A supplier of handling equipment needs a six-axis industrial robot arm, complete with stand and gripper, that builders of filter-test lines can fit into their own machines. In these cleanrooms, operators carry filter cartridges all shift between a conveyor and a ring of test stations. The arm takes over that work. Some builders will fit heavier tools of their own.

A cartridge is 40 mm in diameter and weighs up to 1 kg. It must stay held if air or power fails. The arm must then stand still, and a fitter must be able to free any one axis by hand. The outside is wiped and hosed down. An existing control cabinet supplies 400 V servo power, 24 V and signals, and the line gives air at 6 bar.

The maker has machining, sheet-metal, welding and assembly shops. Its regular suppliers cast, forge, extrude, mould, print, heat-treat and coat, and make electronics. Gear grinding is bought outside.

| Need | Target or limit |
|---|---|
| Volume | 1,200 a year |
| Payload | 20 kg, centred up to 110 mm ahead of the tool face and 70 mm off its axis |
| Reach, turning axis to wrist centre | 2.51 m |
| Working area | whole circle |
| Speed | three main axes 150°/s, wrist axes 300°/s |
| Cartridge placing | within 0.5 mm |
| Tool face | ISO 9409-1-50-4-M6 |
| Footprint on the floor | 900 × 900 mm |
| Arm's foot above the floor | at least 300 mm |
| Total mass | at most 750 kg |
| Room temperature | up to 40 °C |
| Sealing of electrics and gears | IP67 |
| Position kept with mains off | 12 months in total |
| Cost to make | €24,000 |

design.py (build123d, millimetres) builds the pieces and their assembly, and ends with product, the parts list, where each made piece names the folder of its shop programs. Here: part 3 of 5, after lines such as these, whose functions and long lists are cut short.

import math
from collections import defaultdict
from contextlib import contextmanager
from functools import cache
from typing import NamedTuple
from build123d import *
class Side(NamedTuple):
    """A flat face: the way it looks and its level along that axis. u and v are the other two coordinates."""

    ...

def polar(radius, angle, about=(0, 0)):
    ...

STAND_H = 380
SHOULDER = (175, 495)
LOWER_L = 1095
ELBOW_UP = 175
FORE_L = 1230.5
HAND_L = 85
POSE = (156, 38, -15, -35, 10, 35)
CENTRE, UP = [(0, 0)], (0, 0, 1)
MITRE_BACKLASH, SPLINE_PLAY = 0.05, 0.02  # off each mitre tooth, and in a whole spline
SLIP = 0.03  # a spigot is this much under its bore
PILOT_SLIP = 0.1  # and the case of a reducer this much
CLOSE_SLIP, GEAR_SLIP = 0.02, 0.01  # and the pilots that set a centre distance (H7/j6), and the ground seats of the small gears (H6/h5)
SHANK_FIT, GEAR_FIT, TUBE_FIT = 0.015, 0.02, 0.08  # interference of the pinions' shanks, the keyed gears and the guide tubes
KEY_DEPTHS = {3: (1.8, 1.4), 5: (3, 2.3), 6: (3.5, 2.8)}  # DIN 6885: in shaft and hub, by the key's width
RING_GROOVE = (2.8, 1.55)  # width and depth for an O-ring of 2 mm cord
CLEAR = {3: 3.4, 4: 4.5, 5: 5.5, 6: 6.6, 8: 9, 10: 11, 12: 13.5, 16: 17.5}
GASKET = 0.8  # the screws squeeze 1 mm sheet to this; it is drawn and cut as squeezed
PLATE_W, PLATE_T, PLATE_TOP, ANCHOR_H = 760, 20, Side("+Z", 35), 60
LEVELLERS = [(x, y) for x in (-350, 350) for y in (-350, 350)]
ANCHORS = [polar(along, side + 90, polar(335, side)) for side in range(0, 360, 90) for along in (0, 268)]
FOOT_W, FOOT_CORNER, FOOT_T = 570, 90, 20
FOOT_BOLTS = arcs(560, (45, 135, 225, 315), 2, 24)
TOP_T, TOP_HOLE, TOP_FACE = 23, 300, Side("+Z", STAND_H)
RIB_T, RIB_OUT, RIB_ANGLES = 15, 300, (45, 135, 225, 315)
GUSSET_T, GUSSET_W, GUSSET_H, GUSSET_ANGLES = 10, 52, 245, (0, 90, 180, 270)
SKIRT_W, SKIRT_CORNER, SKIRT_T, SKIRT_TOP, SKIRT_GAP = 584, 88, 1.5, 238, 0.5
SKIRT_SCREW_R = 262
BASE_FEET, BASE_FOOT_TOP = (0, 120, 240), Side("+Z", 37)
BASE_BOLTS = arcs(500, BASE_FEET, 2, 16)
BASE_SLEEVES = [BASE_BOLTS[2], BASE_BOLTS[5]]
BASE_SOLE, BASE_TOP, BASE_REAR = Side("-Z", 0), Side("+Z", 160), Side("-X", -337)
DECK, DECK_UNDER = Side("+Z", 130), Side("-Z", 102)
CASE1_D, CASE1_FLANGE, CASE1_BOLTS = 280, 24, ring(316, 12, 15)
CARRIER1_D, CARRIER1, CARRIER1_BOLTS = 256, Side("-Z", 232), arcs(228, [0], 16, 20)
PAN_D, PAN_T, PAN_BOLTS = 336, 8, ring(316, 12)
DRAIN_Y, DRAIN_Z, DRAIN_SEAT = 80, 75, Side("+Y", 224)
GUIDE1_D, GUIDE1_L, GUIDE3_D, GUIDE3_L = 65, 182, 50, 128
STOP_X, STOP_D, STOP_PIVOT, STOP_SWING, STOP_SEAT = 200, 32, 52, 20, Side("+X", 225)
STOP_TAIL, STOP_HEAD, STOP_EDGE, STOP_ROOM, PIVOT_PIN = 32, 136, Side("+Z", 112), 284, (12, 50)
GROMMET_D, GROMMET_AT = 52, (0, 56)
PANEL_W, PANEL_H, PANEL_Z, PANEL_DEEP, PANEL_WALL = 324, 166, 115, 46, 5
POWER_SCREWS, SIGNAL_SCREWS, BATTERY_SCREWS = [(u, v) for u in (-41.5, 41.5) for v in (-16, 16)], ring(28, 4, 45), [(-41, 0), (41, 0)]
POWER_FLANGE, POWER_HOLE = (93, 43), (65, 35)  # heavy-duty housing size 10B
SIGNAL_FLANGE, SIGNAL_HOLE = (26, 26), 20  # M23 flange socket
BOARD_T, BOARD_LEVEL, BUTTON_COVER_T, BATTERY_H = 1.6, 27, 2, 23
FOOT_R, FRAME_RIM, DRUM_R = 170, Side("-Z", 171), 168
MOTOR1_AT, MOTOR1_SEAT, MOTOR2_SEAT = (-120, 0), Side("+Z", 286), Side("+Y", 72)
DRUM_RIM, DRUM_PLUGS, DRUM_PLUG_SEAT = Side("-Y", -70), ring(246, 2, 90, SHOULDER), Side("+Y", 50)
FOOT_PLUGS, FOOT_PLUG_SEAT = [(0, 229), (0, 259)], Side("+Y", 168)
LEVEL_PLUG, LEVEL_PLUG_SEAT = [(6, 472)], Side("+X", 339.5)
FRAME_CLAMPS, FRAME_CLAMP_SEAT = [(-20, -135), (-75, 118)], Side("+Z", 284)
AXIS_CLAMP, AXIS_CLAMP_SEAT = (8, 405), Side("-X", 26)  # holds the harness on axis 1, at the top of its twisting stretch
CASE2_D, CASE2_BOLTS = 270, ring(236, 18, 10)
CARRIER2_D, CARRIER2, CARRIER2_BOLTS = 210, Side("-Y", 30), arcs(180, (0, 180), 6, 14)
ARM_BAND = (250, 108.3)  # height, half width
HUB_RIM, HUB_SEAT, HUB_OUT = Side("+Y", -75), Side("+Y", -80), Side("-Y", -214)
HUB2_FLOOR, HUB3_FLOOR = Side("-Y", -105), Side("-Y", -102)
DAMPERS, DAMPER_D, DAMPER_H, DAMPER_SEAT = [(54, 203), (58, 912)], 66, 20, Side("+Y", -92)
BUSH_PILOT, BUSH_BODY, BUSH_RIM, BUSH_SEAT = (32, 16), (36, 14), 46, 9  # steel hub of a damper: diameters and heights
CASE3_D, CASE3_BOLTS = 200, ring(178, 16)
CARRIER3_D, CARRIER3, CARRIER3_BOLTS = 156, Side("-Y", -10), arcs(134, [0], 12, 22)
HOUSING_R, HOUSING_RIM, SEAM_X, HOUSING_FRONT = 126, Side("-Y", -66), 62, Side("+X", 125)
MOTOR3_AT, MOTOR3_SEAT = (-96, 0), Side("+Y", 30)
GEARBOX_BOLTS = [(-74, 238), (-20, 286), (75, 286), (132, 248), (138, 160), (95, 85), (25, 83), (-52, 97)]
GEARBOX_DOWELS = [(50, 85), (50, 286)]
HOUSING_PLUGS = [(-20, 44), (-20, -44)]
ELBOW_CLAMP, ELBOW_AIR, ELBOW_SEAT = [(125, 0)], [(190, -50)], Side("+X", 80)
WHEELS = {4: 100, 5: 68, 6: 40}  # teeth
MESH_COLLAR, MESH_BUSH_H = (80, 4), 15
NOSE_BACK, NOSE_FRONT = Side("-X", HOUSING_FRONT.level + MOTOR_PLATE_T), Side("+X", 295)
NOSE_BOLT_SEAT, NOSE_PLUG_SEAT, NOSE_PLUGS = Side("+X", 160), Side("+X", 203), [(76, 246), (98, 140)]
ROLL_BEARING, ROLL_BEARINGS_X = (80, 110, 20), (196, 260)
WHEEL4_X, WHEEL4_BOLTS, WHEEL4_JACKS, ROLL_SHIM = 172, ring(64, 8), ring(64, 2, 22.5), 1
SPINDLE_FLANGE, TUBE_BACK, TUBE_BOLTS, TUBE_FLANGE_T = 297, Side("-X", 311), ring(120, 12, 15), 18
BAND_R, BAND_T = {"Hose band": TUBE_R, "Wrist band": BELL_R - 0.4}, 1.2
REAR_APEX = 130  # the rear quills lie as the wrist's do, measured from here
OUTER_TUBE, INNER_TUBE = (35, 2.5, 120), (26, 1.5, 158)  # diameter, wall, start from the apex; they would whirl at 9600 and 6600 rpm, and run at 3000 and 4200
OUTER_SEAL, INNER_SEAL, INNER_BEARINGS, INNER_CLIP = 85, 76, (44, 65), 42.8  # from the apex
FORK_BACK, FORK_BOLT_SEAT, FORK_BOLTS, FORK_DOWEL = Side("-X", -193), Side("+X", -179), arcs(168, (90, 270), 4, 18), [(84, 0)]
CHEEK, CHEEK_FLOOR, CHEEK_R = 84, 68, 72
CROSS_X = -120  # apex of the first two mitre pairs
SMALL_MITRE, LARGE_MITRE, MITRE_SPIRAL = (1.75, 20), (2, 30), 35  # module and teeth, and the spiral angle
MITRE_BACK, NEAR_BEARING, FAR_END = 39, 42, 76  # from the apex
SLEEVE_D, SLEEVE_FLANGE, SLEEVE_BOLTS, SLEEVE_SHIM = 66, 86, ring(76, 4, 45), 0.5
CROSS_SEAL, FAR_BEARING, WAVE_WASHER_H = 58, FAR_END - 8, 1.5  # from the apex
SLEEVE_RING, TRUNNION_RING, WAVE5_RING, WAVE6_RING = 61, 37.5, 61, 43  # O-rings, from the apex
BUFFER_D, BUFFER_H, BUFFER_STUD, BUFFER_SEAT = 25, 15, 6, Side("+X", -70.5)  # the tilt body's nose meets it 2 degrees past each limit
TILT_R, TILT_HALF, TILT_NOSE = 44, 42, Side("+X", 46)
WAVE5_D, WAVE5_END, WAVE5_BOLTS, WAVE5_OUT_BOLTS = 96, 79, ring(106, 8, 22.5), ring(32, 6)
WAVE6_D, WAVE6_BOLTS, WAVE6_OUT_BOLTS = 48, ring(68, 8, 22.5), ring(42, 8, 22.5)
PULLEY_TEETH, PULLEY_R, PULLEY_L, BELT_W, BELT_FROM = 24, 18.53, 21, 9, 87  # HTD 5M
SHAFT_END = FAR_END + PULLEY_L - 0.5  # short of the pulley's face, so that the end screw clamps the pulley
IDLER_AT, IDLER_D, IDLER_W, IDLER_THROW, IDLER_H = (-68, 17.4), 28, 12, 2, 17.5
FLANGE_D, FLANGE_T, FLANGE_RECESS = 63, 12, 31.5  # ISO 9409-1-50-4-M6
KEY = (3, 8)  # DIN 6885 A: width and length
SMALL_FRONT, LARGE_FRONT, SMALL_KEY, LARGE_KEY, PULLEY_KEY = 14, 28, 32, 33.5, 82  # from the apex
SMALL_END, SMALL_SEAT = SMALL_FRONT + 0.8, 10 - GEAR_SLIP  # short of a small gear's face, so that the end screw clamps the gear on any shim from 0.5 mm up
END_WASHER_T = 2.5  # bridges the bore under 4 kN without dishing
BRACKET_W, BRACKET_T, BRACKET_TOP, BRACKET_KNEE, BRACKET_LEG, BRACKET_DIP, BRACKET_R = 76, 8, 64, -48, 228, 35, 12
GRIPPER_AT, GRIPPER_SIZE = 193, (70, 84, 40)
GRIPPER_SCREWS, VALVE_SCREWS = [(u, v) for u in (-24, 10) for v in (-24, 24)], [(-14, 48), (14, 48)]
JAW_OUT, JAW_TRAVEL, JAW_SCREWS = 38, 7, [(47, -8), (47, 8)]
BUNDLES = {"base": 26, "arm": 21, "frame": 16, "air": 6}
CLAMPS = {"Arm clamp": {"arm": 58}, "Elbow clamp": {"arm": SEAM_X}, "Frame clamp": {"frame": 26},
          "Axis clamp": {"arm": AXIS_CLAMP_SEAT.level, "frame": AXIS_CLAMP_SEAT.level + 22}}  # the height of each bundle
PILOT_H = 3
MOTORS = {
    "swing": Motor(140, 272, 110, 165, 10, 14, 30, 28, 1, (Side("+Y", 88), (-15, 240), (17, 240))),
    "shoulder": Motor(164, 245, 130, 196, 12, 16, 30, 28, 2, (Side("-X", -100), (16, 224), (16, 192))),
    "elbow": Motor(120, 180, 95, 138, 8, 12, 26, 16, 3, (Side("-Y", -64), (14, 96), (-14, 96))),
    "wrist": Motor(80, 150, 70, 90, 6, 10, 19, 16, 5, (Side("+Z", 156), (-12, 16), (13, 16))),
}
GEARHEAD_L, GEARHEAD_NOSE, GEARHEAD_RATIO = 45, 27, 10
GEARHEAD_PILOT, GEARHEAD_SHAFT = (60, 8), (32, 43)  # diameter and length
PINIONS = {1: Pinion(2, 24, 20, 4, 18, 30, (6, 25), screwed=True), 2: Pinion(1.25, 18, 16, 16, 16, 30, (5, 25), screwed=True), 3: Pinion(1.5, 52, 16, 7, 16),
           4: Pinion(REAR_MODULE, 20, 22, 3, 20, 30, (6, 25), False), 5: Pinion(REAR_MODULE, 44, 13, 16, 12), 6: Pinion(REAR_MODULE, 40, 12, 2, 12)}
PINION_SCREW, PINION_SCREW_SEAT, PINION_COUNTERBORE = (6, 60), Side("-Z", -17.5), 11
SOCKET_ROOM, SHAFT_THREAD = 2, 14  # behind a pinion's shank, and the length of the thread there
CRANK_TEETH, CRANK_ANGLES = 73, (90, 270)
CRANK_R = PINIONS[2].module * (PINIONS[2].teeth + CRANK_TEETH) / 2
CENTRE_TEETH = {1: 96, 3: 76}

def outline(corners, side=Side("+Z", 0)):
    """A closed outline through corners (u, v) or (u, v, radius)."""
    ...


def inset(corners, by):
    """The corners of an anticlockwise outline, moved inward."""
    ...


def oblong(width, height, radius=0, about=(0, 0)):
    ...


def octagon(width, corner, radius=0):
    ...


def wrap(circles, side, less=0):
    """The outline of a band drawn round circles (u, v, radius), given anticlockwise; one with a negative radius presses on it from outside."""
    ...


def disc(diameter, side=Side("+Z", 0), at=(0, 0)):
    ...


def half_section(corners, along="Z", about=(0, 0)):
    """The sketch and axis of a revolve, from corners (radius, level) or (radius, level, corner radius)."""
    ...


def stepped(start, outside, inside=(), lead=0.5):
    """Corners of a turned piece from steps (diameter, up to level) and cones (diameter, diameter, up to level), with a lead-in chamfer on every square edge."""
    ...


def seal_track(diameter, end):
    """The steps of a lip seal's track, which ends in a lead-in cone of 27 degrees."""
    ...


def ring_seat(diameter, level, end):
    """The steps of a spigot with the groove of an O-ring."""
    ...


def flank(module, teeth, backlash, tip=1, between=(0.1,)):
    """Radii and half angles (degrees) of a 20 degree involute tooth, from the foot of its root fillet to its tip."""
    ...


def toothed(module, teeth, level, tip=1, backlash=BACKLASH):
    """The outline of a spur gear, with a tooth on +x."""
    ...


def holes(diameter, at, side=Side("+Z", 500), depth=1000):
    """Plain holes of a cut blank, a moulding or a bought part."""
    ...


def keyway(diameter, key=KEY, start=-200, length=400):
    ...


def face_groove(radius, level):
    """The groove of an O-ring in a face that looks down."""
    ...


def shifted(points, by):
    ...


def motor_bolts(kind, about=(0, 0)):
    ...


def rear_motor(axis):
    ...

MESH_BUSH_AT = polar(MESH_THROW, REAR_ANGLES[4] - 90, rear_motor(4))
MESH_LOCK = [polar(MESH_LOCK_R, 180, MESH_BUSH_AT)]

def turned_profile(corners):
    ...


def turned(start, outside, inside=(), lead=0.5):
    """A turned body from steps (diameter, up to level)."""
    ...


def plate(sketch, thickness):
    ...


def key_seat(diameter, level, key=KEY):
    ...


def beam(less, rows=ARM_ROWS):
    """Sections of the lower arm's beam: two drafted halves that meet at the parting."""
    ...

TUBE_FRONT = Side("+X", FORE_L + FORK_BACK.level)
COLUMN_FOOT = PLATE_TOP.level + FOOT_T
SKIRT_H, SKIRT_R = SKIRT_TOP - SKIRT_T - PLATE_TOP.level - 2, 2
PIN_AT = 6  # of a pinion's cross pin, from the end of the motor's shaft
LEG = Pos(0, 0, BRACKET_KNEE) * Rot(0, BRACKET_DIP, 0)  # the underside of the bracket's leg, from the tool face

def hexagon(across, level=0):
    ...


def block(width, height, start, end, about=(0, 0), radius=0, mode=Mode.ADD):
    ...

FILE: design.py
@cache
def make_screw(size, length):  # ISO 4762, class 12.9
    head, key = {3: (5.5, 2.5), 4: (7, 3), 5: (8.5, 4), 6: (10, 5), 8: (13, 6), 10: (16, 8), 12: (18, 10), 16: (24, 14)}[size]
    with BuildPart() as part:
        revolve(*half_section([(0, -length), (size / 2 - 0.4, -length), (size / 2, 0.4 - length), (size / 2, 0), (head / 2, 0), (head / 2, 0.9 * size), (head / 2 - 0.1 * size, size), (0, size)]))
        extrude(hexagon(key, 0.45 * size), size, dir=UP, mode=Mode.SUBTRACT)
    return part.part


@cache
def make_button_screw(size, length):  # ISO 7380
    head, key = {5: (9.5, 3), 6: (10.5, 4), 10: (17.5, 6)}[size]
    with BuildPart() as part:
        revolve(*half_section([(0, -length), (size / 2 - 0.4, -length), (size / 2, 0.4 - length), (size / 2, 0), (head / 2, 0), (head / 2, 0.08 * size),
                               (0.38 * head, 0.42 * size, size / 2), (0.22 * head, 0.55 * size), (0, 0.55 * size)]))
        extrude(hexagon(key, 0.2 * size), size, dir=UP, mode=Mode.SUBTRACT)
    return part.part


@cache
def make_ring(inner, outer, wide):
    """Washers, shims and pins."""
    with BuildPart() as part:
        turned(0, [(outer, wide)], [(inner, wide)], lead=0.3 if wide > 4 else 9)
    return part.part


@cache
def make_stud(size, length):
    with BuildPart() as part:
        turned(-length, [(size, 0)])
    return part.part


@cache
def make_nut(size, across, high, flange=0):
    with BuildPart() as part:
        plate(hexagon(across), high)
        if flange:
            plate(disc(flange), 0.15 * size)
        holes(size, CENTRE)
    return part.part


@cache
def make_o_ring(inner, cord):
    with BuildPart() as part:
        Torus((inner + cord) / 2, cord / 2)
    return part.part


@cache
def make_lip_seal(shaft, outer, wide):  # DIN 3760 A, its back at z = 0
    r, rim, wall = shaft / 2, outer / 2, min(1.5, (outer - shaft) / 8)
    gap, lip = wall * 2 / 3, wall * 5 / 3
    with BuildPart() as part:
        revolve(*half_section([(r + gap, 0), (rim, 0), (rim, wide), (rim - wall, wide), (rim - wall, wall), (r + lip, wall), (r + lip, wide - gap), (r + gap, wide - gap), (r - wall / 10, wide - lip)]))
    return part.part


@cache
def make_race(inner, outer, wide, outside):
    land, track = (inner + share * (outer - inner) + 0.1 * outside for share in (0.32, 0.2))
    between = [(land, 0.25 * wide), (land, track, 0.35 * wide), (track, 0.65 * wide), (track, land, 0.75 * wide), (land, wide)]
    with BuildPart() as part:
        turned(0, *(([(outer, wide)], between) if outside else (between, [(inner, wide)])), lead=0.3)
    return part.part


@cache
def make_key(wide, long):
    with BuildPart() as part:
        extrude(outline(oblong(wide, long, wide / 2), Side("+X", -KEY_DEPTHS[wide][0])), wide, dir=(1, 0, 0))
    return part.part


@cache
def make_circlip(inner, outer, thick, gap=3):
    with BuildPart() as part:
        turned(0, [(outer, thick)], [(inner, thick)], lead=9)
        block(10, gap, -1, 2, (inner / 2, 0), mode=Mode.SUBTRACT)
    return part.part


def make_buffer():
    with BuildPart() as part:
        turned(-BUFFER_STUD, [(6, 0), (BUFFER_D, BUFFER_H)])
    return part.part


def make_breather():
    with BuildPart() as part:
        turned(-10, [(12, 0)], [(4, 0)])
        plate(hexagon(17), 6)
    return part.part


@cache
def make_oil_plug(size):  # DIN 908
    with BuildPart() as part:
        turned(-size / 2 - 2, [(size, 0), (size + 4 + size // 20, 3 + size // 20)])
        extrude(hexagon(size / 2, -2), 10, dir=UP, mode=Mode.SUBTRACT)
    return part.part


def motor_levels(kind):
    """Where the front bearing, stator, brake, rear bearing and resolver lie along a motor."""
    return [(round(MOTORS[kind].length * a), round(MOTORS[kind].length * b)) for a, b in ((0.02, 0.08), (0.12, 0.58), (0.62, 0.73), (0.75, 0.8), (0.82, 0.9))]


@cache
def make_motor_case(kind):
    motor, (front, _, brake, rear, resolver) = MOTORS[kind], motor_levels(kind)
    size, (side, power, signal) = motor.size, motor.plugs
    corner = size - (motor.circle / 2 - motor.screw - 1) * math.sqrt(2)
    with BuildPart() as part:
        plate(oblong(size, size, size / 10), motor.flange)
        turned(-PILOT_H, [(motor.pilot - CLOSE_SLIP, 0)])
        plate(octagon(size - 4, corner - 1, 6), rear[0])
        # front and rear end shields, a band round the stator, and the lid of the connection box
        lid, band = motor.length - 12, round(0.4 * motor.length)
        for start, end, less in ((0, round(0.2 * motor.length), 0), (band, band + 12, 0), (rear[0], lid - 1, 0), (lid - 1, lid, 1), (lid, motor.length, 0)):
            plate(outline(inset(octagon(size, corner, size / 9), less), Side("+Z", start)), end - start)
        fillet(part.edges().group_by(Axis.Z)[-1], size / 25)
        sockets = [disc(d, side, at) for d, at in zip((26, 20) if size > 120 else (18, 15), (power, signal))]
        extrude(sockets, 20 if size > 120 else 7, dir=-side.normal)
        room, race, shaft = size / 2 - 8, motor.shaft, motor.shaft / 2 + 0.05
        revolve(*half_section([(0, -PILOT_H), (shaft, -PILOT_H), (shaft, front[0]), (race, front[0]), (race, front[1]), (room, front[1]), (room, brake[1]), (race, brake[1]),
                               (race, resolver[1]), (shaft, resolver[1]), (shaft, resolver[1] + 2), (0, resolver[1] + 2)]), mode=Mode.SUBTRACT)
        face_groove(motor.pilot / 2 + 2.5, 0)
        holes(CLEAR[motor.screw], motor_bolts(kind))
    return part.part


def pinion_socket(end, axis):
    *_, shank, length, key, _, screwed = PINIONS[axis]
    holes(shank, CENTRE, Side("-Z", end), length + SOCKET_ROOM)
    if screwed:
        holes(PINION_SCREW[0], CENTRE, Side("-Z", end + length + SOCKET_ROOM), SHAFT_THREAD)
    if key:
        keyway(shank, key, end, length)
    else:
        holes(4, [(0, end + PIN_AT)], Side("+X", shank), 2 * shank)


@cache
def make_motor_rotor(kind):
    motor, (front, stator, _, _, resolver) = MOTORS[kind], motor_levels(kind)
    with BuildPart() as part:
        turned(-motor.stub, [(motor.shaft, front[1]), (motor.shaft + 5, stator[0] + 6), (motor.size / 2 - 5, stator[1] - 6), (motor.shaft, resolver[1])])
        pinion_socket(-motor.stub, motor.pinion)
    return part.part


@cache
def make_motor_ring(kind, which):
    """The stator, brake, resolver or a bearing inside a motor."""
    motor = MOTORS[kind]
    start, end = motor_levels(kind)[("front bearing", "stator", "brake", "rear bearing", "resolver").index(which)]
    with BuildPart() as part:
        turned(start, [(motor.size - 16 if which in ("stator", "brake") else 2 * motor.shaft, end)], [(motor.size / 2 - 4 if which == "stator" else motor.shaft + (0.06 if "bearing" in which else 1), end)])
    return part.part


def make_gearhead_case():
    motor = MOTORS["wrist"]
    with BuildPart() as part:
        plate(oblong(motor.size, motor.size, motor.size / 10), GEARHEAD_L)
        turned(-GEARHEAD_NOSE, [(48, -GEARHEAD_PILOT[1]), (GEARHEAD_PILOT[0] - CLOSE_SLIP, 0)])
        revolve(*half_section(stepped(-GEARHEAD_NOSE, [(GEARHEAD_SHAFT[0] + 0.1, 1.9), (60.1, 14.1), (56, GEARHEAD_L - 4), (motor.pilot, GEARHEAD_L)], lead=99)), mode=Mode.SUBTRACT)
        face_groove(motor.pilot / 2 + 2.5, 0)
        holes(CLEAR[motor.screw], motor_bolts("wrist"))
    return part.part


def make_gearhead_carrier():
    shaft, length = GEARHEAD_SHAFT
    with BuildPart() as part:
        turned(-length, [(shaft, 2), (60, 14)])
        pinion_socket(-length, 4)
    return part.part


def make_gearhead_sun():
    shoulder, like = GEARHEAD_L - MOTORS["wrist"].stub, PINIONS[MOTORS["wrist"].pinion]
    with BuildPart() as part:
        turned(14.5, [(15, shoulder), (like.shank, shoulder + like.length)])
        holes(4, [(0, shoulder + PIN_AT)], Side("+X", 10), 20)
    return part.part


REDUCERS = {  # case from, to; carrier from, to; seat of the carrier's screws
    1: (112, 218, 114, CARRIER1.level, CARRIER1.level - 88),
    2: (HUB_SEAT.level, 20, HUB_SEAT.level + 2, CARRIER2.level, CARRIER2.level - 89),
    3: (HUB_SEAT.level, -21, HUB_SEAT.level + 2, CARRIER3.level, CARRIER3.level - 50)}
CASES = {1: (CASE1_D, CASE1_BOLTS, 12), 2: (CASE2_D, CASE2_BOLTS, 12), 3: (CASE3_D, CASE3_BOLTS, 10)}
CARRIERS = {1: (CARRIER1_D, CARRIER1_BOLTS), 2: (CARRIER2_D, CARRIER2_BOLTS), 3: (CARRIER3_D, CARRIER3_BOLTS)}
FACE_RINGS = {1: 286, 2: 214, 3: 160, 5: 44}  # O-rings that keep the oil in at the reducers' screwed faces


def make_reducer_case(axis):
    (start, end, *_), (diameter, bolts, size), inner = REDUCERS[axis], CASES[axis], CARRIERS[axis][0]
    flange = [(diameter - PILOT_SLIP, DECK.level), (344, DECK.level + CASE1_FLANGE)] * (axis == 1)
    with BuildPart() as part:
        turned(start, [*flange, *seal_track(diameter - PILOT_SLIP, end)], [(inner, start + 26), (inner - 4, end - 18), (inner, end)], lead=0.8)
        if axis == 1:
            holes(CLEAR[size], bolts)
        else:
            holes(size, bolts, Side("-Z", start), 26)
        face_groove(FACE_RINGS[axis] / 2 + 1, DECK.level if axis == 1 else start)
    return part.part


def make_reducer_carrier(axis):
    (low, high, start, end, seat), (diameter, bolts), size = REDUCERS[axis], CARRIERS[axis], CASES[axis][2]
    hollow = {1: GUIDE1_D, 3: GUIDE3_D}.get(axis)
    with BuildPart() as part:
        turned(start, [(diameter - 0.06, low + 25.95), (diameter - 4.06, high - 17.95), (diameter - 0.06, high + 1), (diameter - CLOSE_SLIP, end)],
               [(hollow + 4, end - 36.05), (hollow + 24.1, end - 25.95), (hollow + 18.06, end)] if hollow else (), lead=0.8)
        holes(CLEAR[size], bolts)
        holes(1.5 * size + 1.5, bolts, Side("+Z", seat), 60)
        if not hollow:
            cranks = [polar(CRANK_R, angle) for angle in CRANK_ANGLES]
            holes(100, cranks, Side("+Z", end), 20)
            holes(44, CENTRE, Side("+Z", end), 20)
            holes(30.06, cranks, Side("+Z", end), 95)
            holes(38.1, cranks, Side("+Z", end - 39.95), 35.1)
    return part.part


def make_centre_gear(axis):
    end, hollow = REDUCERS[axis][3], {1: GUIDE1_D, 3: GUIDE3_D}[axis]
    with BuildPart() as part:
        turned(end - 36, [(hollow + 24, end - 26), (hollow + 18, end + 4)])
        plate(toothed(PINIONS[axis].module, CENTRE_TEETH[axis], end + 3), PINIONS[axis].width - 3)
        holes(hollow + 4, CENTRE)
    return part.part


@cache
def make_crank():
    end = CARRIER2.level
    with BuildPart() as part:
        turned(end - 94, [(30, end - 75), (38, end - 40), (30, end - 2)])
        plate(toothed(PINIONS[2].module, CRANK_TEETH, end - 17), PINIONS[2].width - 2)
    return part.part


def mitre_gap(module, teeth, hand, level):
    """A level section of the tooth gap of a spiral mitre gear, whose apex is the origin."""
    radius, virtual, slope = module * teeth / 2, teeth * math.sqrt(2), math.sqrt(0.5)

    def wound_on(u, v):
        straight = Vector(u * slope, v, 2 * radius - u * slope)
        straight *= level / straight.Z
        return straight.rotate(Axis.Z, hand * math.degrees(math.tan(math.radians(MITRE_SPIRAL)) / slope * math.log(straight.length * slope / radius)))

    sides = [[wound_on(*polar(r, way * (180 / virtual - half))) for r, half in flank(module, virtual, MITRE_BACKLASH, 1.25)] for way in (-1, 1)]
    return Wire([Edge.make_line(sides[0][k], sides[1][k]) for k in (0, 3)] + [e for p in sides for e in (Edge.make_line(*p[:2]), Edge.make_three_point_arc(*p[1:]))])


def mitre_gear(module, teeth, hand, face, diameter, front, back, hub):
    radius, step = module * teeth / 2, module * math.sqrt(0.5)
    toe, rim = 1 - face / (radius * math.sqrt(2)), radius + step
    crown, level, end = rim * toe, round((radius - step) * toe + 0.2, 1), hub[-1][1] if hub else back
    corners = [(crown + 0.2, level), (rim, radius - step), (rim, back - 0.3), (rim - 0.3, back), *hub, (diameter / 2 + 0.4, end), (diameter / 2, end - 0.4),
               (diameter / 2, front), (crown - 0.2 - (front - level), front), (crown - 0.2, level)]
    with BuildPart() as piece:
        turned_profile(corners)
        gap = Solid.make_loft([mitre_gap(module, teeth, hand, share * radius) for share in (0.55, 0.7, 0.85, 1, 1.2, 1.4)])
        add([gap.rotate(Axis.Z, (k + 0.5) * 360 / teeth) for k in range(teeth)], mode=Mode.SUBTRACT)
        keyway(diameter)
    return piece.part


@cache
def make_small_mitre_gear(hand):
    return mitre_gear(*SMALL_MITRE, hand, 7, 10, SMALL_FRONT, 26, [(8.5, 26), (8.5, MITRE_BACK - 1.4), (8.1, MITRE_BACK - 1)])


def make_large_mitre_gear(hand):
    return mitre_gear(*LARGE_MITRE, hand, 9, 25, LARGE_FRONT, MITRE_BACK, [])


def make_tilt_gear_case():
    with BuildPart() as part:
        turned(TILT_HALF + 4, [*ring_seat(WAVE5_D, WAVE5_RING, CHEEK_FLOOR), (116, WAVE5_END)], [(66.06, 49.95), (76.06, 58.05), (40.06, 70.05), (17.06, FAR_END - 2), (30, WAVE5_END)], lead=0.4)
        holes(CLEAR[5], WAVE5_BOLTS)
    return part.part


def make_tilt_gear_output():
    with BuildPart() as part:
        turned(TILT_HALF - 3, [(20 - SLIP, TILT_HALF), (66, 50), (76, 58)])
        holes(6, WAVE5_OUT_BOLTS, Side("-Z", TILT_HALF), 15)
        face_groove(FACE_RINGS[5] / 2 + 1, TILT_HALF)
    return part.part


def make_tilt_gear_input():
    with BuildPart() as part:
        turned(58.1, [(40, 70), (17, FAR_END), (12 - SLIP, SHAFT_END)], lead=0.3)
        holes(5, CENTRE, Side("+Z", SHAFT_END), 10)
        key_seat(12, PULLEY_KEY)
    return part.part


WAVE6_SEAT, WAVE6_FACE = Side("+Z", 62), HAND_L - FLANGE_T

def make_flange_gear_case():
    with BuildPart() as part:
        turned(MITRE_BACK + 1, [*ring_seat(WAVE6_D, WAVE6_RING, TILT_NOSE.level), (78, WAVE6_SEAT.level), (59, WAVE6_FACE - 2)],
               [(13.06, 46.95), (30.06, 59.95), (54.06, 66.05), (50.06, WAVE6_FACE - 2)], lead=0.4)
        holes(CLEAR[4], WAVE6_BOLTS)
    return part.part


def make_flange_gear_output():
    with BuildPart() as part:
        turned(60, [(54, 66), (50, WAVE6_FACE), (20 - SLIP, WAVE6_FACE + 3)])
        holes(4, WAVE6_OUT_BOLTS, Side("+Z", WAVE6_FACE), 11)
    return part.part


def make_flange_gear_input():
    with BuildPart() as part:
        turned(SMALL_END, [(SMALL_SEAT, MITRE_BACK), (13, 47), (30, 59.9)], lead=0.3)
        holes(4, CENTRE, Side("-Z", SMALL_END), 10)
        key_seat(10, SMALL_KEY)
    return part.part


@cache
def make_belt():  # only its back is drawn, without the teeth
    back = 1.7
    pulleys = [(0, 0, PULLEY_R), (*IDLER_AT, -IDLER_D / 2 - back), (CROSS_X, 0, PULLEY_R)]
    with BuildPart() as part:
        plate(wrap(pulleys, Side("+Z", 0), -back), BELT_W)
        extrude(wrap(pulleys, Side("+Z", 0)), BELT_W, dir=UP, mode=Mode.SUBTRACT)
    return part.part


@cache
def make_levelling_foot():
    with BuildPart() as part:
        revolve(*half_section([(0, 0), (45, 0), (45, 8, 3), (20, 14), (7, 14), (7, 6), (0, 6)]))
    return part.part


@cache
def make_levelling_screw():
    with BuildPart() as part:
        turned(6, [(14, 14), (20, 58)])
        plate(hexagon(14, 58), 9)
    return part.part


@cache
def make_cable_clamp(name):
    """The bundles run along x; the stand-off is tapped M6."""
    eyes = [(BUNDLES[bundle], high) for bundle, high in CLAMPS[name].items()]
    with BuildPart() as part:
        plate(hexagon(13), eyes[0][1] - eyes[0][0] / 2)
        extrude([disc(bundle + 9, Side("+X", 0), (0, high)) for bundle, high in eyes], 9, both=True)
        for bundle, high in eyes:
            holes(bundle, [(0, high)], Side("+X", 10), 20)
        holes(6, CENTRE, Side("-Z", 0), 14)
    return part.part


def make_grommet():  # the gel that closes round the wires is not drawn
    with BuildPart() as part:
        turned(-14, [(GROMMET_D + 3, 0), (GROMMET_D + 10, 3)], [(BUNDLES["base"] - 1, 3)], lead=1)
    return part.part


def make_cable_gland():  # the gland and its nut each clip together from two halves; they are drawn closed
    with BuildPart() as part:
        turned(-13, [(40, 0)])
        plate(hexagon(46), 7)
        revolve(*half_section([(0, 7), (22, 7), (22, 28, 8), (0, 28)]))
        holes(BUNDLES["arm"], CENTRE)
        holes(33, CENTRE, Side("+Z", 10), 30)
    return part.part


def band_eye(name):
    return BAND_R[name] + BAND_T + BUNDLES["air"] / 2, 0


@cache
def make_band(name):
    with BuildPart() as part:
        extrude([disc(2 * (BAND_R[name] + BAND_T)), disc(BUNDLES["air"] + 2.6, at=band_eye(name))], 2.5, both=True)
        holes(2 * BAND_R[name], CENTRE)
        holes(BUNDLES["air"], [band_eye(name)])
    return part.part


def make_arm_band():
    with BuildPart() as part:
        extrude(beam(-BAND_T, [ARM_BAND]), 2.5, both=True)
        extrude(beam(0, [ARM_BAND]), 2.5, both=True, mode=Mode.SUBTRACT)
    return part.part


@cache
def make_air_union():
    with BuildPart() as part:
        turned(-32, [(12, 0), (13, 16)], [(4, 16)])
        plate(hexagon(17), 5)
    return part.part


DRAIN_DROP = DECK_UNDER.level - GASKET - PAN_T - DRAIN_Z


def make_drain_elbow():
    with BuildPart() as part:
        turned(-7, [(10, 0), (13, DRAIN_DROP + 6)])
        plate(hexagon(14), 5)
        extrude(disc(17, Side("-Y", 7), (0, DRAIN_DROP)), 31, dir=(0, -1, 0))
        holes(7, CENTRE, Side("-Z", -7), DRAIN_DROP + 9)
        holes(8, [(0, DRAIN_DROP)], Side("-Y", -24), 26)
    return part.part


def make_drain_cock():
    with BuildPart() as part:
        turned(-22, [(16, 0), (15, 14)])
        plate(hexagon(22), 6)
        holes(8, CENTRE, Side("-Z", -22), 26)
    return part.part


def make_power_socket():
    with BuildPart() as part:
        block(*POWER_FLANGE, 0, 4, radius=3)
        block(73, 43, 4, 16, radius=5)
        block(61, 32, -14, 0, radius=4)
        holes(CLEAR[3], POWER_SCREWS)
    return part.part


def make_power_plug():
    with BuildPart() as part:
        loft([outline(oblong(w, h, 5), Side("+Z", z)) for w, h, z in ((73, 43, 16), (73, 43, 50), (48, 38, 66))], ruled=True)
        plate(hexagon(30, 66), 8)
        turned(74, [(28, 90)], lead=3)
    return part.part


def make_signal_socket():
    with BuildPart() as part:
        block(*SIGNAL_FLANGE, 0, 3, radius=3)
        turned(-14, [(19.5, 0), (21, 14)])
        holes(CLEAR[3], SIGNAL_SCREWS)
    return part.part


def make_signal_plug():
    with BuildPart() as part:
        turned(14, [(22, 50), (17, 70)], lead=1.5)
    return part.part


def make_battery():
    with BuildPart() as part:
        block(92, 18, 0, 2, radius=4)
        block(66, 36, -13, BATTERY_H, radius=4)  # round a cell of IEC size D
        holes(CLEAR[3], BATTERY_SCREWS)
    return part.part


@cache
def make_brake_button():
    with BuildPart() as part:
        block(12, 12, 0, 8, radius=1)
        turned(8, [(7, PANEL_DEEP - BOARD_LEVEL)])
    return part.part


def make_gripper_body():
    long, wide, high = GRIPPER_SIZE
    with BuildPart() as part:
        block(long, wide, -high / 2, high / 2, radius=3)
        for y in (-1, 1):
            middle = y * (JAW_OUT - 6 - JAW_TRAVEL / 2)
            block(10.1, 12 + JAW_TRAVEL, -16.05, 16.05, (long / 2 - 10, middle), mode=Mode.SUBTRACT)
            block(10, 12 + JAW_TRAVEL, -13.05, 13.05, (long / 2 - 2, middle), mode=Mode.SUBTRACT)
        holes(6, GRIPPER_SCREWS, Side("-Z", -high / 2), 12)
    return part.part


@cache
def make_gripper_jaw():
    """z points away from the cartridge; the finger lies on z = 0."""
    front = GRIPPER_SIZE[0] / 2
    with BuildPart() as part:
        block(10, 32, -12, 0, (front - 10, 0))
        block(26, 26, -12, 0, (front + 7, 0))
        holes(5, JAW_SCREWS)
    return part.part


def make_exhaust_valve():
    with BuildPart() as part:
        block(46, 32, 0, 50, (0, 46), 4)
        block(22, 44, 50, 96, (0, 30), 8)
        holes(6, VALVE_SCREWS, Side("-Z", 0), 12)
    return part.part


# ================================================================ where each copy stands, in the order of assembly
WORLD = Pos()
BASE = Pos(0, 0, STAND_H)
FRAME = BASE * Rot(0, 0, POSE[0])
LOWER = FRAME * Pos(SHOULDER[0], 0, SHOULDER[1]) * Rot(0, POSE[1], 0)
LOWER_TOP = LOWER * Pos(0, 0, LOWER_L)
HOUSING = LOWER_TOP * Rot(0, POSE[2], 0)
FOREARM = HOUSING * Pos(0, 0, ELBOW_UP) * Rot(POSE[3], 0, 0)
WRIST = FOREARM * Pos(FORE_L, 0, 0)
TILT = WRIST * Rot(0, POSE[4], 0)
TOOL = TILT * Pos(HAND_L, 0, 0) * Rot(POSE[5], 0, 0)
GRIPPER = TOOL * LEG * Pos(GRIPPER_AT, 0, BRACKET_T + GRIPPER_SIZE[2] / 2)
PANEL = BASE * Plane(BASE_REAR.up(GASKET).point(0, PANEL_Z), (0, -1, 0), BASE_REAR.normal).location
AHEAD, BEHIND, LEFT, RIGHT, ABOVE, BELOW = (Side(way, 0) for way in ("+X", "-X", "+Y", "-Y", "+Z", "-Z"))
FLIP = Rot(180, 0, 0)

PLACES, BODIES, JOINS, ORDER = defaultdict(list), defaultdict(list), [], []
BENCHES = [ORDER]


def on(frame, side, at=(0, 0)):
    return frame * side.plane(*at).location


def each(frame, side, points):
    return [on(frame, side, at) for at in points]


def along(place, z):
    return place * Pos(0, 0, z)


def point(frame, *xyz):
    return [round(v, 3) for v in (frame * Pos(*xyz)).position]


def way(frame, *xyz):
    return [round(v, 8) for v in ((frame * Pos(*xyz or UP)).position - frame.position).normalized()]


def copies(piece, body, *places):
    names = [f"{piece}-{len(PLACES[piece]) + k + 1}" for k in range(len(places))]
    PLACES[piece] += places
    BODIES[body] += names
    return names


def step(names, place, travel=150, **more):
    """These copies go in together, coming down the z axis of `place`; `travel` may be that move and those before it."""
    route = {"path": [[travel[0] * v for v in way(place)], *travel[1:]]} if isinstance(travel, tuple) else {"from": way(place), "travel": travel}
    BENCHES[-1].append({"put": names, **route, **more})


def put(piece, body, *places, join=None, by=None, travel=150):
    names = copies(piece, body, *places)
    step(names, by or places[0], travel)
    JOINS.extend([name, *join] for name in names if join)
    return names[0]


def wound(piece, body, place, how="wound"):
    BENCHES[-1].append({"put": copies(piece, body, place), "in_place": how})
    return BENCHES[-1][-1]["put"][0]


def screws(size, length, body, frame, side, points, washer=0, kind="Screw", aside=None, sunk=2):
    """Every screw goes in with thread locker; those of the reducers are class 12.9."""
    travel = (length + sunk, [round(math.hypot(*aside) * v, 3) for v in way(frame, *aside)]) if aside else length + 10
    if washer:
        put(f"Washer M{size}", body, *each(frame, side, points), travel=travel)
    put(f"{kind} M{size}x{length}", body, *each(frame, side.up(washer), points), travel=travel)


@contextmanager
def bench(name, place, travel=300, **more):
    """What is put inside is built aside, and then goes in as one."""
    BENCHES.append([])
    yield
    steps = BENCHES.pop()
    BENCHES[-1].append({"group": name, "steps": steps})
    step(["@" + name], place, travel, **more)


def into_mesh(place, gear):
    """A left-handed spiral gear turns along its teeth as it comes into mesh."""
    middle = 0.85 * math.prod(gear) / math.sqrt(2)
    return {"lead": -round(math.tau * middle / math.tan(math.radians(MITRE_SPIRAL))), "at": point(place, 0, 0, 0)}


def meshed(place, teeth, mate, mate_teeth):
    """`place`, turned so that its spur gear meshes with the one at `mate`."""
    there, here = (place.inverse() * mate).position, (mate.inverse() * place).position
    return place * Rot(0, 0, math.degrees(math.atan2(there.Y, there.X) + math.atan2(here.Y, here.X) * mate_teeth / teeth) + 180 / teeth)


SPINNERS = {}  # body: what carries it, and where


def bearing(size, inner_body, outer_body, place, seat, by=None):
    """Its outer ring is pressed into `seat`, warmed to 90 degrees C if that is aluminium; without a seat it floats."""
    # Ball bearings have C4 clearance, and are open in oil and sealed (2RS) outside it; the small ones are listed by their plain numbers
    rings = copies(f"Bearing {size} inner", inner_body, place) + copies(f"Bearing {size} outer", outer_body, place)
    step(rings, by or place)
    if seat:
        JOINS.append([rings[1], seat, "press"])
    return rings[0]


def lip_seal(size, body, place, back, seat, by):
    """Its lip looks down the z axis of `place`."""
    put("Seal " + size, body, along(place, back) * FLIP, by=by, join=(seat, "press"))


def spigot_ring(diameter, body, place, level):
    put(f"O-ring {diameter - 4}x2", body, along(place, level), by=place * FLIP)


def face_ring(diameter, body, place, by=None):
    """An O-ring in a groove that lies above `place`."""
    put(f"O-ring {diameter}x2", body, along(place, RING_GROOVE[1] / 2), by=by)


def key(body, shaft, diameter, level, size=KEY):
    """It comes along the shaft from the nearer end, and drops into its seat."""
    route = KEY_DEPTHS[size[0]][0] + 0.4, [round(40 * v, 3) for v in way(shaft, 0, 0, -1 if level in (SMALL_KEY, LARGE_KEY) else 1)]
    put("Key {0}x{0}x{1}".format(*size), body, shaft * Pos(diameter / 2, 0, level), by=on(shaft, AHEAD), travel=route)


def shrunk_in(piece, body, place, shaft_end, shaft, axis):
    # The shank is shrunk in from liquid nitrogen, with no force on the motor's bearings, and is keyed or pinned as well
    *_, shank, length, size, _, _ = PINIONS[axis]
    if size:
        with bench(piece.lower(), place * FLIP, 150):
            put(piece, body, place, join=(shaft, "press"))
            key(body, place, PINIONS[axis].seat, length / 2, size)
    else:
        name = put(piece, body, place, join=(shaft, "press"), by=place * FLIP)
        put(f"Spring pin 4x{1.5 * shank:g}", body, on(shaft_end, Side("+X", -0.75 * shank), (0, PIN_AT)), join=(name, "press"))


def screwed_in(piece, body, place, axis):
    # The keyed shank slides in by hand, wetted with retaining compound, and the centre screw draws its shoulder onto the shaft at 15 N m: no force passes the motor's bearings.
    gear = PINIONS[axis]
    with bench(piece.lower(), place * FLIP, 150):
        put(piece, body, place)
        key(body, place, gear.seat, gear.length / 2, gear.key)
    put("Screw M{}x{}".format(*PINION_SCREW), body, on(place, PINION_SCREW_SEAT))


def motor(axis, kind, body, place, turn):
    """A servomotor, with its O-ring; gives its rotor."""
    name, rotor = kind.capitalize() + " motor", f"rotor {axis}"
    SPINNERS[rotor] = (body, along(place, MOTORS[kind].length / 2))
    parts = [copies(f"{name} {part}", body, place)[0] for part in ("case", "stator", "brake", "resolver", "front bearing", "rear bearing")]
    parts += copies(name + " rotor", rotor, turn)
    step(parts, place)
    face_ring(MOTORS[kind].pilot + 3, body, place, place * FLIP)
    return parts[-1]


def motor_with_pinion(axis, kind, body, place, turn, length):
    with bench(f"motor {axis}", place):
        rotor, end = motor(axis, kind, body, place, turn), along(turn, -MOTORS[kind].stub)
        if PINIONS[axis].screwed:
            screwed_in(f"Pinion {axis}", f"rotor {axis}", end, axis)
        else:
            shrunk_in(f"Pinion {axis}", f"rotor {axis}", end, end, rotor, axis)
    screws(MOTORS[kind].screw, length, body, place, ABOVE.up(MOTORS[kind].flange), motor_bolts(kind))


def small_gear(piece, body, shaft):
    """A gear on a 10 mm shaft end: shim, key, gear, washer and screw."""
    put("Shim 10x13x1", body, along(shaft, MITRE_BACK - 1), by=shaft * FLIP)
    key(body, shaft, 10, SMALL_KEY)
    put(piece, body, shaft, by=shaft * FLIP)
    put("End washer", body, on(shaft, Side("-Z", SMALL_FRONT)), travel=20)
    screws(4, 10, body, shaft, Side("-Z", SMALL_FRONT - END_WASHER_T), CENTRE)


def large_gear(piece, body, shaft, name):
    key(body, shaft, 25 + GEAR_FIT, LARGE_KEY)
    put(piece, body, shaft, by=shaft * FLIP, join=(name, "press"))


def quills(name, place, seat, large, small):
    """The two nested stub shafts at each end of the long shafts, with their gears and the seals that keep the oil out of the forearm."""
    rings = [bearing(6805, "outer shaft", "forearm", along(place, level), seat, by) for level, by in ((NEAR_BEARING, place * FLIP), (FAR_END - 7, place))]
    with bench(name + " outer quill", place * FLIP):
        outer = put("Outer quill", "outer shaft", place)
        large_gear(large, "outer shaft", place, outer)
    JOINS.extend([ring, outer, "press"] for ring in rings)
    put("Circlip 25", "outer shaft", along(place, FAR_END), join=(outer, "snap"))
    with bench(name + " inner quill", place * FLIP):
        inner = put("Inner quill", "inner shaft", place)
        for level, by in zip(INNER_BEARINGS, (place * FLIP, place)):
            JOINS.append([bearing(6800, "inner shaft", "outer shaft", along(place, level), outer, by), inner, "press"])
    put("Bore circlip 19", "outer shaft", along(place, INNER_CLIP), by=place * FLIP, join=(outer, "snap"))
    put("Spacer 10x13x5", "inner shaft", along(place, MITRE_BACK), by=place * FLIP)
    small_gear(small, "inner shaft", place)
    lip_seal("25x40x7", "forearm", place, OUTER_SEAL, seat, place)  # both go on over a fitting sleeve that covers the spline
    lip_seal("10x16x4", "outer shaft", place, INNER_SEAL, outer, place)


def sleeve(piece, place):
    name = put(piece, "forearm", place)
    put("Sleeve shim", "forearm", along(place, CHEEK_FLOOR), by=place * FLIP)
    spigot_ring(SLEEVE_D, "forearm", place, SLEEVE_RING)
    return name


def cartridge(body, seat, outer_body, place, gear, toward):
    """A mitre gear's shaft with its seal and bearings, turned so that a tooth gap meets the mate."""
    shaft = place * Rot(0, 0, toward + 180 / gear[1])
    SPINNERS[body] = (outer_body, along(place, (NEAR_BEARING + FAR_END) / 2))
    lip_seal("17x28x7", outer_body, place, CROSS_SEAL, seat, place * FLIP)
    near = bearing(6903, body, outer_body, along(place, NEAR_BEARING), seat, place * FLIP)
    with bench(body + " with its gear", place * FLIP):
        name = put(("Small" if gear == SMALL_MITRE else "Large") + " cross shaft", body, shaft)
        small_gear("Small mitre gear LH", body, shaft) if gear == SMALL_MITRE else large_gear("Large mitre gear LH", body, shaft, name)
    put("Wave washer 28", outer_body, along(place, FAR_BEARING - WAVE_WASHER_H))
    far = bearing(6001, body, outer_body, along(place, FAR_BEARING), None)
    JOINS.extend([ring, name, "press"] for ring in (near, far))
    key(body, shaft, 12, PULLEY_KEY)
    return shaft


# ---------------------------------------------------------------- pedestal
put("Anchor packer", "base", *each(WORLD, ABOVE, ANCHORS))
put("Floor plate", "base", on(WORLD, PLATE_TOP.up(-PLATE_T)))
step([name for part in ("foot", "screw") for name in copies("Levelling " + part, "base", *each(WORLD, ABOVE, LEVELLERS))], FLIP)
put("Nut M20", "base", *each(WORLD, PLATE_TOP, LEVELLERS))
put("Floor anchor", "base", *each(WORLD, ABOVE, ANCHORS))  # the 125 mm that are bonded into the floor are left off
with bench("pedestal", WORLD):  # MIG fillet welds; the top is faced, bored and tapped afterwards
    put("Pedestal foot", "base", on(WORLD, PLATE_TOP))
    put("Pedestal column", "base", along(WORLD, COLUMN_FOOT), join=("Pedestal foot-1", "weld"))
    for piece, thick, angles in (("Pedestal rib", RIB_T, RIB_ANGLES), ("Pedestal gusset", GUSSET_T, GUSSET_ANGLES)):
        for spoke in (Pos(0, 0, COLUMN_FOOT) * Rot(0, 0, angle) for angle in angles):
            JOINS.append([put(piece, "base", on(spoke, Side("-Y", thick / 2)), by=on(spoke, AHEAD), join=("Pedestal column-1", "weld")), "Pedestal foot-1", "weld"])
    put("Pedestal top", "base", on(WORLD, TOP_FACE.up(-TOP_T)), join=("Pedestal column-1", "weld"))
for k, angle in enumerate(RIB_ANGLES):
    screws(16, 40, "base", WORLD, PLATE_TOP.up(FOOT_T), FOOT_BOLTS[2 * k:2 * k + 2], washer=3, aside=(*polar(300, angle), 60))
put("Nut M16", "base", *each(WORLD, PLATE_TOP, ANCHORS))
for name, half in (("front skirt", WORLD), ("rear skirt", Rot(0, 0, 180))):
    with bench(name, half, (ANCHOR_H / 2, point(half, 300, 0, 0))):  # TIG weld, ground flush
        wall = put("Skirt wall", "base", along(half, SKIRT_TOP - SKIRT_T - SKIRT_H))
        put("Skirt lid", "base", along(half, SKIRT_TOP - SKIRT_T), join=(wall, "weld"))
for angle in RIB_ANGLES:
    screws(6, 12, "base", WORLD, ABOVE.up(SKIRT_TOP), [polar(SKIRT_SCREW_R, angle)], aside=(*polar(300, angle), 0))
put("Guide sleeve", "base", *each(WORLD, TOP_FACE.up(-6), BASE_SLEEVES))

# ---------------------------------------------------------------- axis 1
with bench("base and frame", WORLD):
    put("Base", "base", BASE)
    face_ring(FACE_RINGS[1], "base", on(BASE, DECK))
    step(copies("Swing reducer case", "base", BASE) + copies("Swing reducer carrier", "frame", FRAME) + copies("Swing reducer centre gear", "centre gear 1", FRAME), BASE)
    screws(12, 45, "base", BASE, DECK.up(CASE1_FLANGE), CASE1_BOLTS)
    put("Stop pin", "stop pin", on(BASE, ABOVE.up(STOP_PIVOT), (STOP_X, 0)) * Rot(-STOP_SWING, 0, 0))
    put("Pivot pin", "base", on(BASE, STOP_SEAT.up(-PIVOT_PIN[1]), (0, STOP_PIVOT)), join=("Base-1", "press"))  # with retaining compound
    with bench("frame", FRAME):
        put("Frame", "frame", FRAME)
        put("Seal 280x310x15", "frame", on(FRAME, FRAME_RIM.up(-1)) * FLIP, by=FRAME * FLIP, join=("Frame-1", "press"))
        put("Seal 65x85x10", "frame", on(FRAME, CARRIER1.up(-36)), join=("Frame-1", "press"))
        put("Seal 270x300x15", "frame", on(FRAME, DRUM_RIM.up(-1), SHOULDER) * FLIP, by=on(FRAME, RIGHT), join=("Frame-1", "press"))
    screws(12, 110, "frame", FRAME, Side("-Z", REDUCERS[1][4]), CARRIER1_BOLTS)
    put("Pan gasket", "base", on(BASE, DECK_UNDER))
    PAN_UNDER = DECK_UNDER.up(GASKET + PAN_T)
    with bench("oil pan", BASE * FLIP):
        put("Oil pan", "base", on(BASE, DECK_UNDER.up(GASKET)))
        put("Base guide tube", "base", along(BASE, PAN_UNDER.level), by=BASE * FLIP, join=("Oil pan-1", "press"), travel=200)
        put("Base liner", "base", along(BASE, PAN_UNDER.level), join=("Base guide tube-1", "snap"), travel=220)
        put("Drain elbow", "base", on(BASE, PAN_UNDER, (0, DRAIN_Y)))
    screws(6, 20, "base", BASE, PAN_UNDER, PAN_BOLTS)
    put("Drain cock", "base", on(BASE, DRAIN_SEAT, (0, DRAIN_Z)))
screws(16, 60, "base", BASE, BASE_FOOT_TOP, BASE_BOLTS, washer=3)
put("Stud M6x20", "frame", on(FRAME, AXIS_CLAMP_SEAT.up(10), AXIS_CLAMP), travel=30)
put("Axis clamp", "frame", on(FRAME, AXIS_CLAMP_SEAT, AXIS_CLAMP) * Rot(0, 0, 90), travel=30)
SPINNERS["centre gear 1"] = ("frame", along(FRAME, CARRIER1.level - 15))
MOTOR_AT = {1: on(FRAME, MOTOR1_SEAT, MOTOR1_AT), 2: on(FRAME, MOTOR2_SEAT, SHOULDER), 3: on(HOUSING, MOTOR3_SEAT, MOTOR3_AT),
            **{axis: on(HOUSING, Side("-X", HOUSING_FRONT.level).up(GEARHEAD_L * (axis == 4)), rear_motor(axis)) * Rot(0, 0, 180) for axis in WHEELS}}
motor_with_pinion(1, "swing", "frame", MOTOR_AT[1], meshed(MOTOR_AT[1], PINIONS[1].teeth, FRAME, CENTRE_TEETH[1]), 30)

# ---------------------------------------------------------------- axis 2 and the lower arm
DRUM = on(FRAME, LEFT, SHOULDER)
CRANKS = [meshed(on(DRUM, ABOVE, polar(CRANK_R, angle)), CRANK_TEETH, DRUM, PINIONS[2].teeth) for angle in CRANK_ANGLES]
SPINNERS.update({f"crank {k}": ("frame", along(crank, -25)) for k, crank in enumerate(CRANKS, 1)})
step(copies("Shoulder reducer case", "lower arm", on(LOWER, LEFT)) + copies("Shoulder reducer carrier", "frame", DRUM)
     + [copies("Shoulder reducer crank", f"crank {k}", crank)[0] for k, crank in enumerate(CRANKS, 1)], DRUM * FLIP)
screws(12, 110, "frame", FRAME, Side("-Y", REDUCERS[2][4]), shifted(CARRIER2_BOLTS, SHOULDER))
motor_with_pinion(2, "shoulder", "frame", MOTOR_AT[2], MOTOR_AT[2], 35)
put("Oil plug M20", "frame", *each(FRAME, DRUM_PLUG_SEAT, DRUM_PLUGS), *each(FRAME, FOOT_PLUG_SEAT, FOOT_PLUGS))
put("Oil plug M10", "frame", *each(FRAME, LEVEL_PLUG_SEAT, LEVEL_PLUG))
put("Stud M6x20", "frame", *each(FRAME, FRAME_CLAMP_SEAT.up(10), FRAME_CLAMPS), travel=30)
put("Arm clamp", "frame", on(FRAME, FRAME_CLAMP_SEAT, FRAME_CLAMPS[0]) * Rot(0, 0, -90), travel=30)
put("Frame clamp", "frame", on(FRAME, FRAME_CLAMP_SEAT, FRAME_CLAMPS[1]) * Rot(0, 0, 120), travel=30)
face_ring(FACE_RINGS[2], "lower arm", on(LOWER, HUB_SEAT), on(LOWER, RIGHT))
with bench("lower arm", on(LOWER, RIGHT)):
    put("Lower arm", "lower arm", LOWER)
    put("Elbow guide tube", "lower arm", on(LOWER_TOP, HUB3_FLOOR) * FLIP, by=on(LOWER, RIGHT), join=("Lower arm-1", "press"), travel=260)
    put("Elbow liner", "lower arm", on(LOWER_TOP, HUB3_FLOOR) * FLIP, join=("Elbow guide tube-1", "snap"), travel=160)
    put("Damper", "lower arm", *each(LOWER, DAMPER_SEAT, DAMPERS))
    put("Damper bush", "lower arm", *each(LOWER, DAMPER_SEAT, DAMPERS))
    screws(10, 40, "lower arm", LOWER, DAMPER_SEAT.up(BUSH_SEAT), DAMPERS)
screws(12, 50, "lower arm", LOWER, HUB2_FLOOR, CASE2_BOLTS, washer=2.5)  # 110 N m

# ---------------------------------------------------------------- upper arm: axes 3 and 4, and the rear gears of 5 and 6
SPINDLE, REAR_QUILLS, WRIST_QUILLS = on(FOREARM, AHEAD), on(FOREARM, AHEAD.up(REAR_APEX)), on(WRIST, Side("-X", CROSS_X))
SPINNERS.update({"outer shaft": ("forearm", along(SPINDLE, FORE_L / 2)), "inner shaft": ("forearm", along(SPINDLE, FORE_L / 2)),
                 "centre gear 3": ("housing", on(HOUSING, Side("+Y", CARRIER3.level - 15)))})
with bench("upper arm", on(HOUSING, LEFT)):
    put("Arm housing", "housing", HOUSING)
    put("Seal 50x65x8", "housing", on(HOUSING, CARRIER3.up(-29)), join=("Arm housing-1", "press"))
    put("Seal 200x230x15", "housing", on(HOUSING, HOUSING_RIM.up(-1)) * FLIP, by=on(HOUSING, RIGHT), join=("Arm housing-1", "press"))
    step(copies("Elbow reducer case", "lower arm", on(LOWER_TOP, LEFT)) + copies("Elbow reducer carrier", "housing", on(HOUSING, LEFT))
         + copies("Elbow reducer centre gear", "centre gear 3", on(HOUSING, LEFT)), on(HOUSING, RIGHT))
    screws(10, 70, "housing", HOUSING, Side("-Y", REDUCERS[3][4]), CARRIER3_BOLTS)
    face_ring(FACE_RINGS[3], "lower arm", on(LOWER_TOP, HUB_SEAT), on(LOWER, RIGHT))
    put("Oil plug M10", "housing", *each(HOUSING, MOTOR3_SEAT, HOUSING_PLUGS))
    put("Elbow clamp", "housing", *each(HOUSING, Side("-X", SEAM_X), ELBOW_CLAMP))
    screws(6, 30, "housing", HOUSING, ELBOW_SEAT, ELBOW_CLAMP)
    put("Air union", "housing", *each(HOUSING, ELBOW_SEAT, ELBOW_AIR))
    motor_with_pinion(3, "elbow", "housing", MOTOR_AT[3], meshed(MOTOR_AT[3], PINIONS[3].teeth, on(HOUSING, LEFT), CENTRE_TEETH[3]), 25)
    with bench("motor plate", on(HOUSING, AHEAD)):
        put("Motor plate", "housing", on(HOUSING, HOUSING_FRONT))
        put("Dowel 8x36", "housing", *each(HOUSING, HOUSING_FRONT.up(-10), GEARBOX_DOWELS), join=("Motor plate-1", "press"))
        MESH_BUSH = on(HOUSING, HOUSING_FRONT, MESH_BUSH_AT)
        put("O-ring 70x2", "housing", along(MESH_BUSH, MESH_COLLAR[1] + RING_GROOVE[0] / 2), by=on(HOUSING, BEHIND))
        put("Mesh bush", "housing", MESH_BUSH, by=on(HOUSING, BEHIND))
        for axis in (5, 6):
            motor_with_pinion(axis, "wrist", "housing", MOTOR_AT[axis], meshed(MOTOR_AT[axis], PINIONS[axis].teeth, on(FOREARM, BEHIND), WHEELS[axis]), 20)
    with bench("gear case", SPINDLE):  # flange sealant lies between case and plate and at both ends of the tube; it is not drawn
        put("Gear case", "housing", HOUSING)
        rings = [bearing(32916, "forearm", "housing", along(SPINDLE, x), "Gear case-1", by) for x, by in zip(ROLL_BEARINGS_X, (SPINDLE * FLIP, SPINDLE))]
        put("Seal 90x115x12", "housing", along(SPINDLE, NOSE_FRONT.level - 1) * FLIP, by=SPINDLE, join=("Gear case-1", "press"))
        put("Spindle", "forearm", SPINDLE)
        JOINS.extend([ring, "Spindle-1", "press"] for ring in rings)
        put("Preload shim", "forearm", along(SPINDLE, ROLL_BEARINGS_X[0] - ROLL_SHIM), by=SPINDLE * FLIP)
        put("Roll wheel", "forearm", along(SPINDLE, WHEEL4_X), by=SPINDLE * FLIP, join=("Spindle-1", "press"))
        screws(6, 30, "forearm", FOREARM, Side("-X", WHEEL4_X + 6.5), WHEEL4_BOLTS)
        quills("rear", REAR_QUILLS, "Spindle-1", "Outer wheel", "Inner wheel")
        put("Oil plug M10", "housing", *each(HOUSING, NOSE_PLUG_SEAT, NOSE_PLUGS))
    for y, z in GEARBOX_BOLTS:
        screws(8, 55, "housing", HOUSING, NOSE_BOLT_SEAT, [(y, z)], aside=(0, y, z - ELBOW_UP), sunk=70)
    GEARHEAD = along(MOTOR_AT[4], -GEARHEAD_L)
    carrier = meshed(GEARHEAD, PINIONS[4].teeth, on(FOREARM, BEHIND), WHEELS[4])
    SPINNERS["gearhead"] = ("housing", along(GEARHEAD, -10))
    with bench("gearhead", GEARHEAD):
        step(copies("Gearhead case", "housing", GEARHEAD) + copies("Gearhead carrier", "gearhead", carrier), GEARHEAD)
        face_ring(MOTORS["wrist"].pilot + 3, "housing", GEARHEAD, GEARHEAD * FLIP)
        shrunk_in("Pinion 4", "gearhead", *[along(carrier, -GEARHEAD_SHAFT[1])] * 2, "Gearhead carrier-1", 4)
    with bench("motor 4", GEARHEAD):
        rotor = motor(4, "wrist", "housing", MOTOR_AT[4], MOTOR_AT[4])
        shrunk_in("Gearhead sun", "rotor 4", GEARHEAD, along(MOTOR_AT[4], -MOTORS["wrist"].stub), rotor, MOTORS["wrist"].pinion)
    # The play is set with the lever, by a gauge on the spindle at the tightest place of a turn; the lever is locked, and then the gearhead is tightened.
    screws(4, 12, "housing", HOUSING, Side("-X", HOUSING_FRONT.level), MESH_LOCK, washer=1)
    screws(6, 65, "housing", MOTOR_AT[4], ABOVE.up(MOTORS["wrist"].flange), motor_bolts("wrist"))
    put("Forearm tube", "forearm", FOREARM, by=SPINDLE)
    for bolts, z in ((TUBE_BOLTS[:6], 160), (TUBE_BOLTS[6:], -160)):
        screws(6, 30, "forearm", FOREARM, AHEAD.up(TUBE_BACK.level + TUBE_FLANGE_T), bolts, aside=(0, 0, z))
screws(10, 40, "lower arm", LOWER_TOP, HUB3_FLOOR, CASE3_BOLTS)
# Each long shaft is straightened to 0.05 mm on its splines, and balanced to G6.3 by spotting the collars of its sleeves; the spots are not drawn
with bench("long shafts", SPINDLE, 900):
    for name, tube in (("Inner", INNER_TUBE), ("Outer", OUTER_TUBE)):
        shaft = put(name + " shaft", name.lower() + " shaft", along(REAR_QUILLS, tube[2]), travel=850)
        for end in (REAR_QUILLS, WRIST_QUILLS):
            put(name + " spline sleeve", name.lower() + " shaft", end, by=end * FLIP, join=(shaft, "press"))

# ---------------------------------------------------------------- wrist
put("Dowel 6x14", "forearm", *each(FOREARM, TUBE_FRONT.up(-8), FORK_DOWEL), join=("Forearm tube-1", "press"))
IDLERS = {}  # axis: the ring that runs on its belt
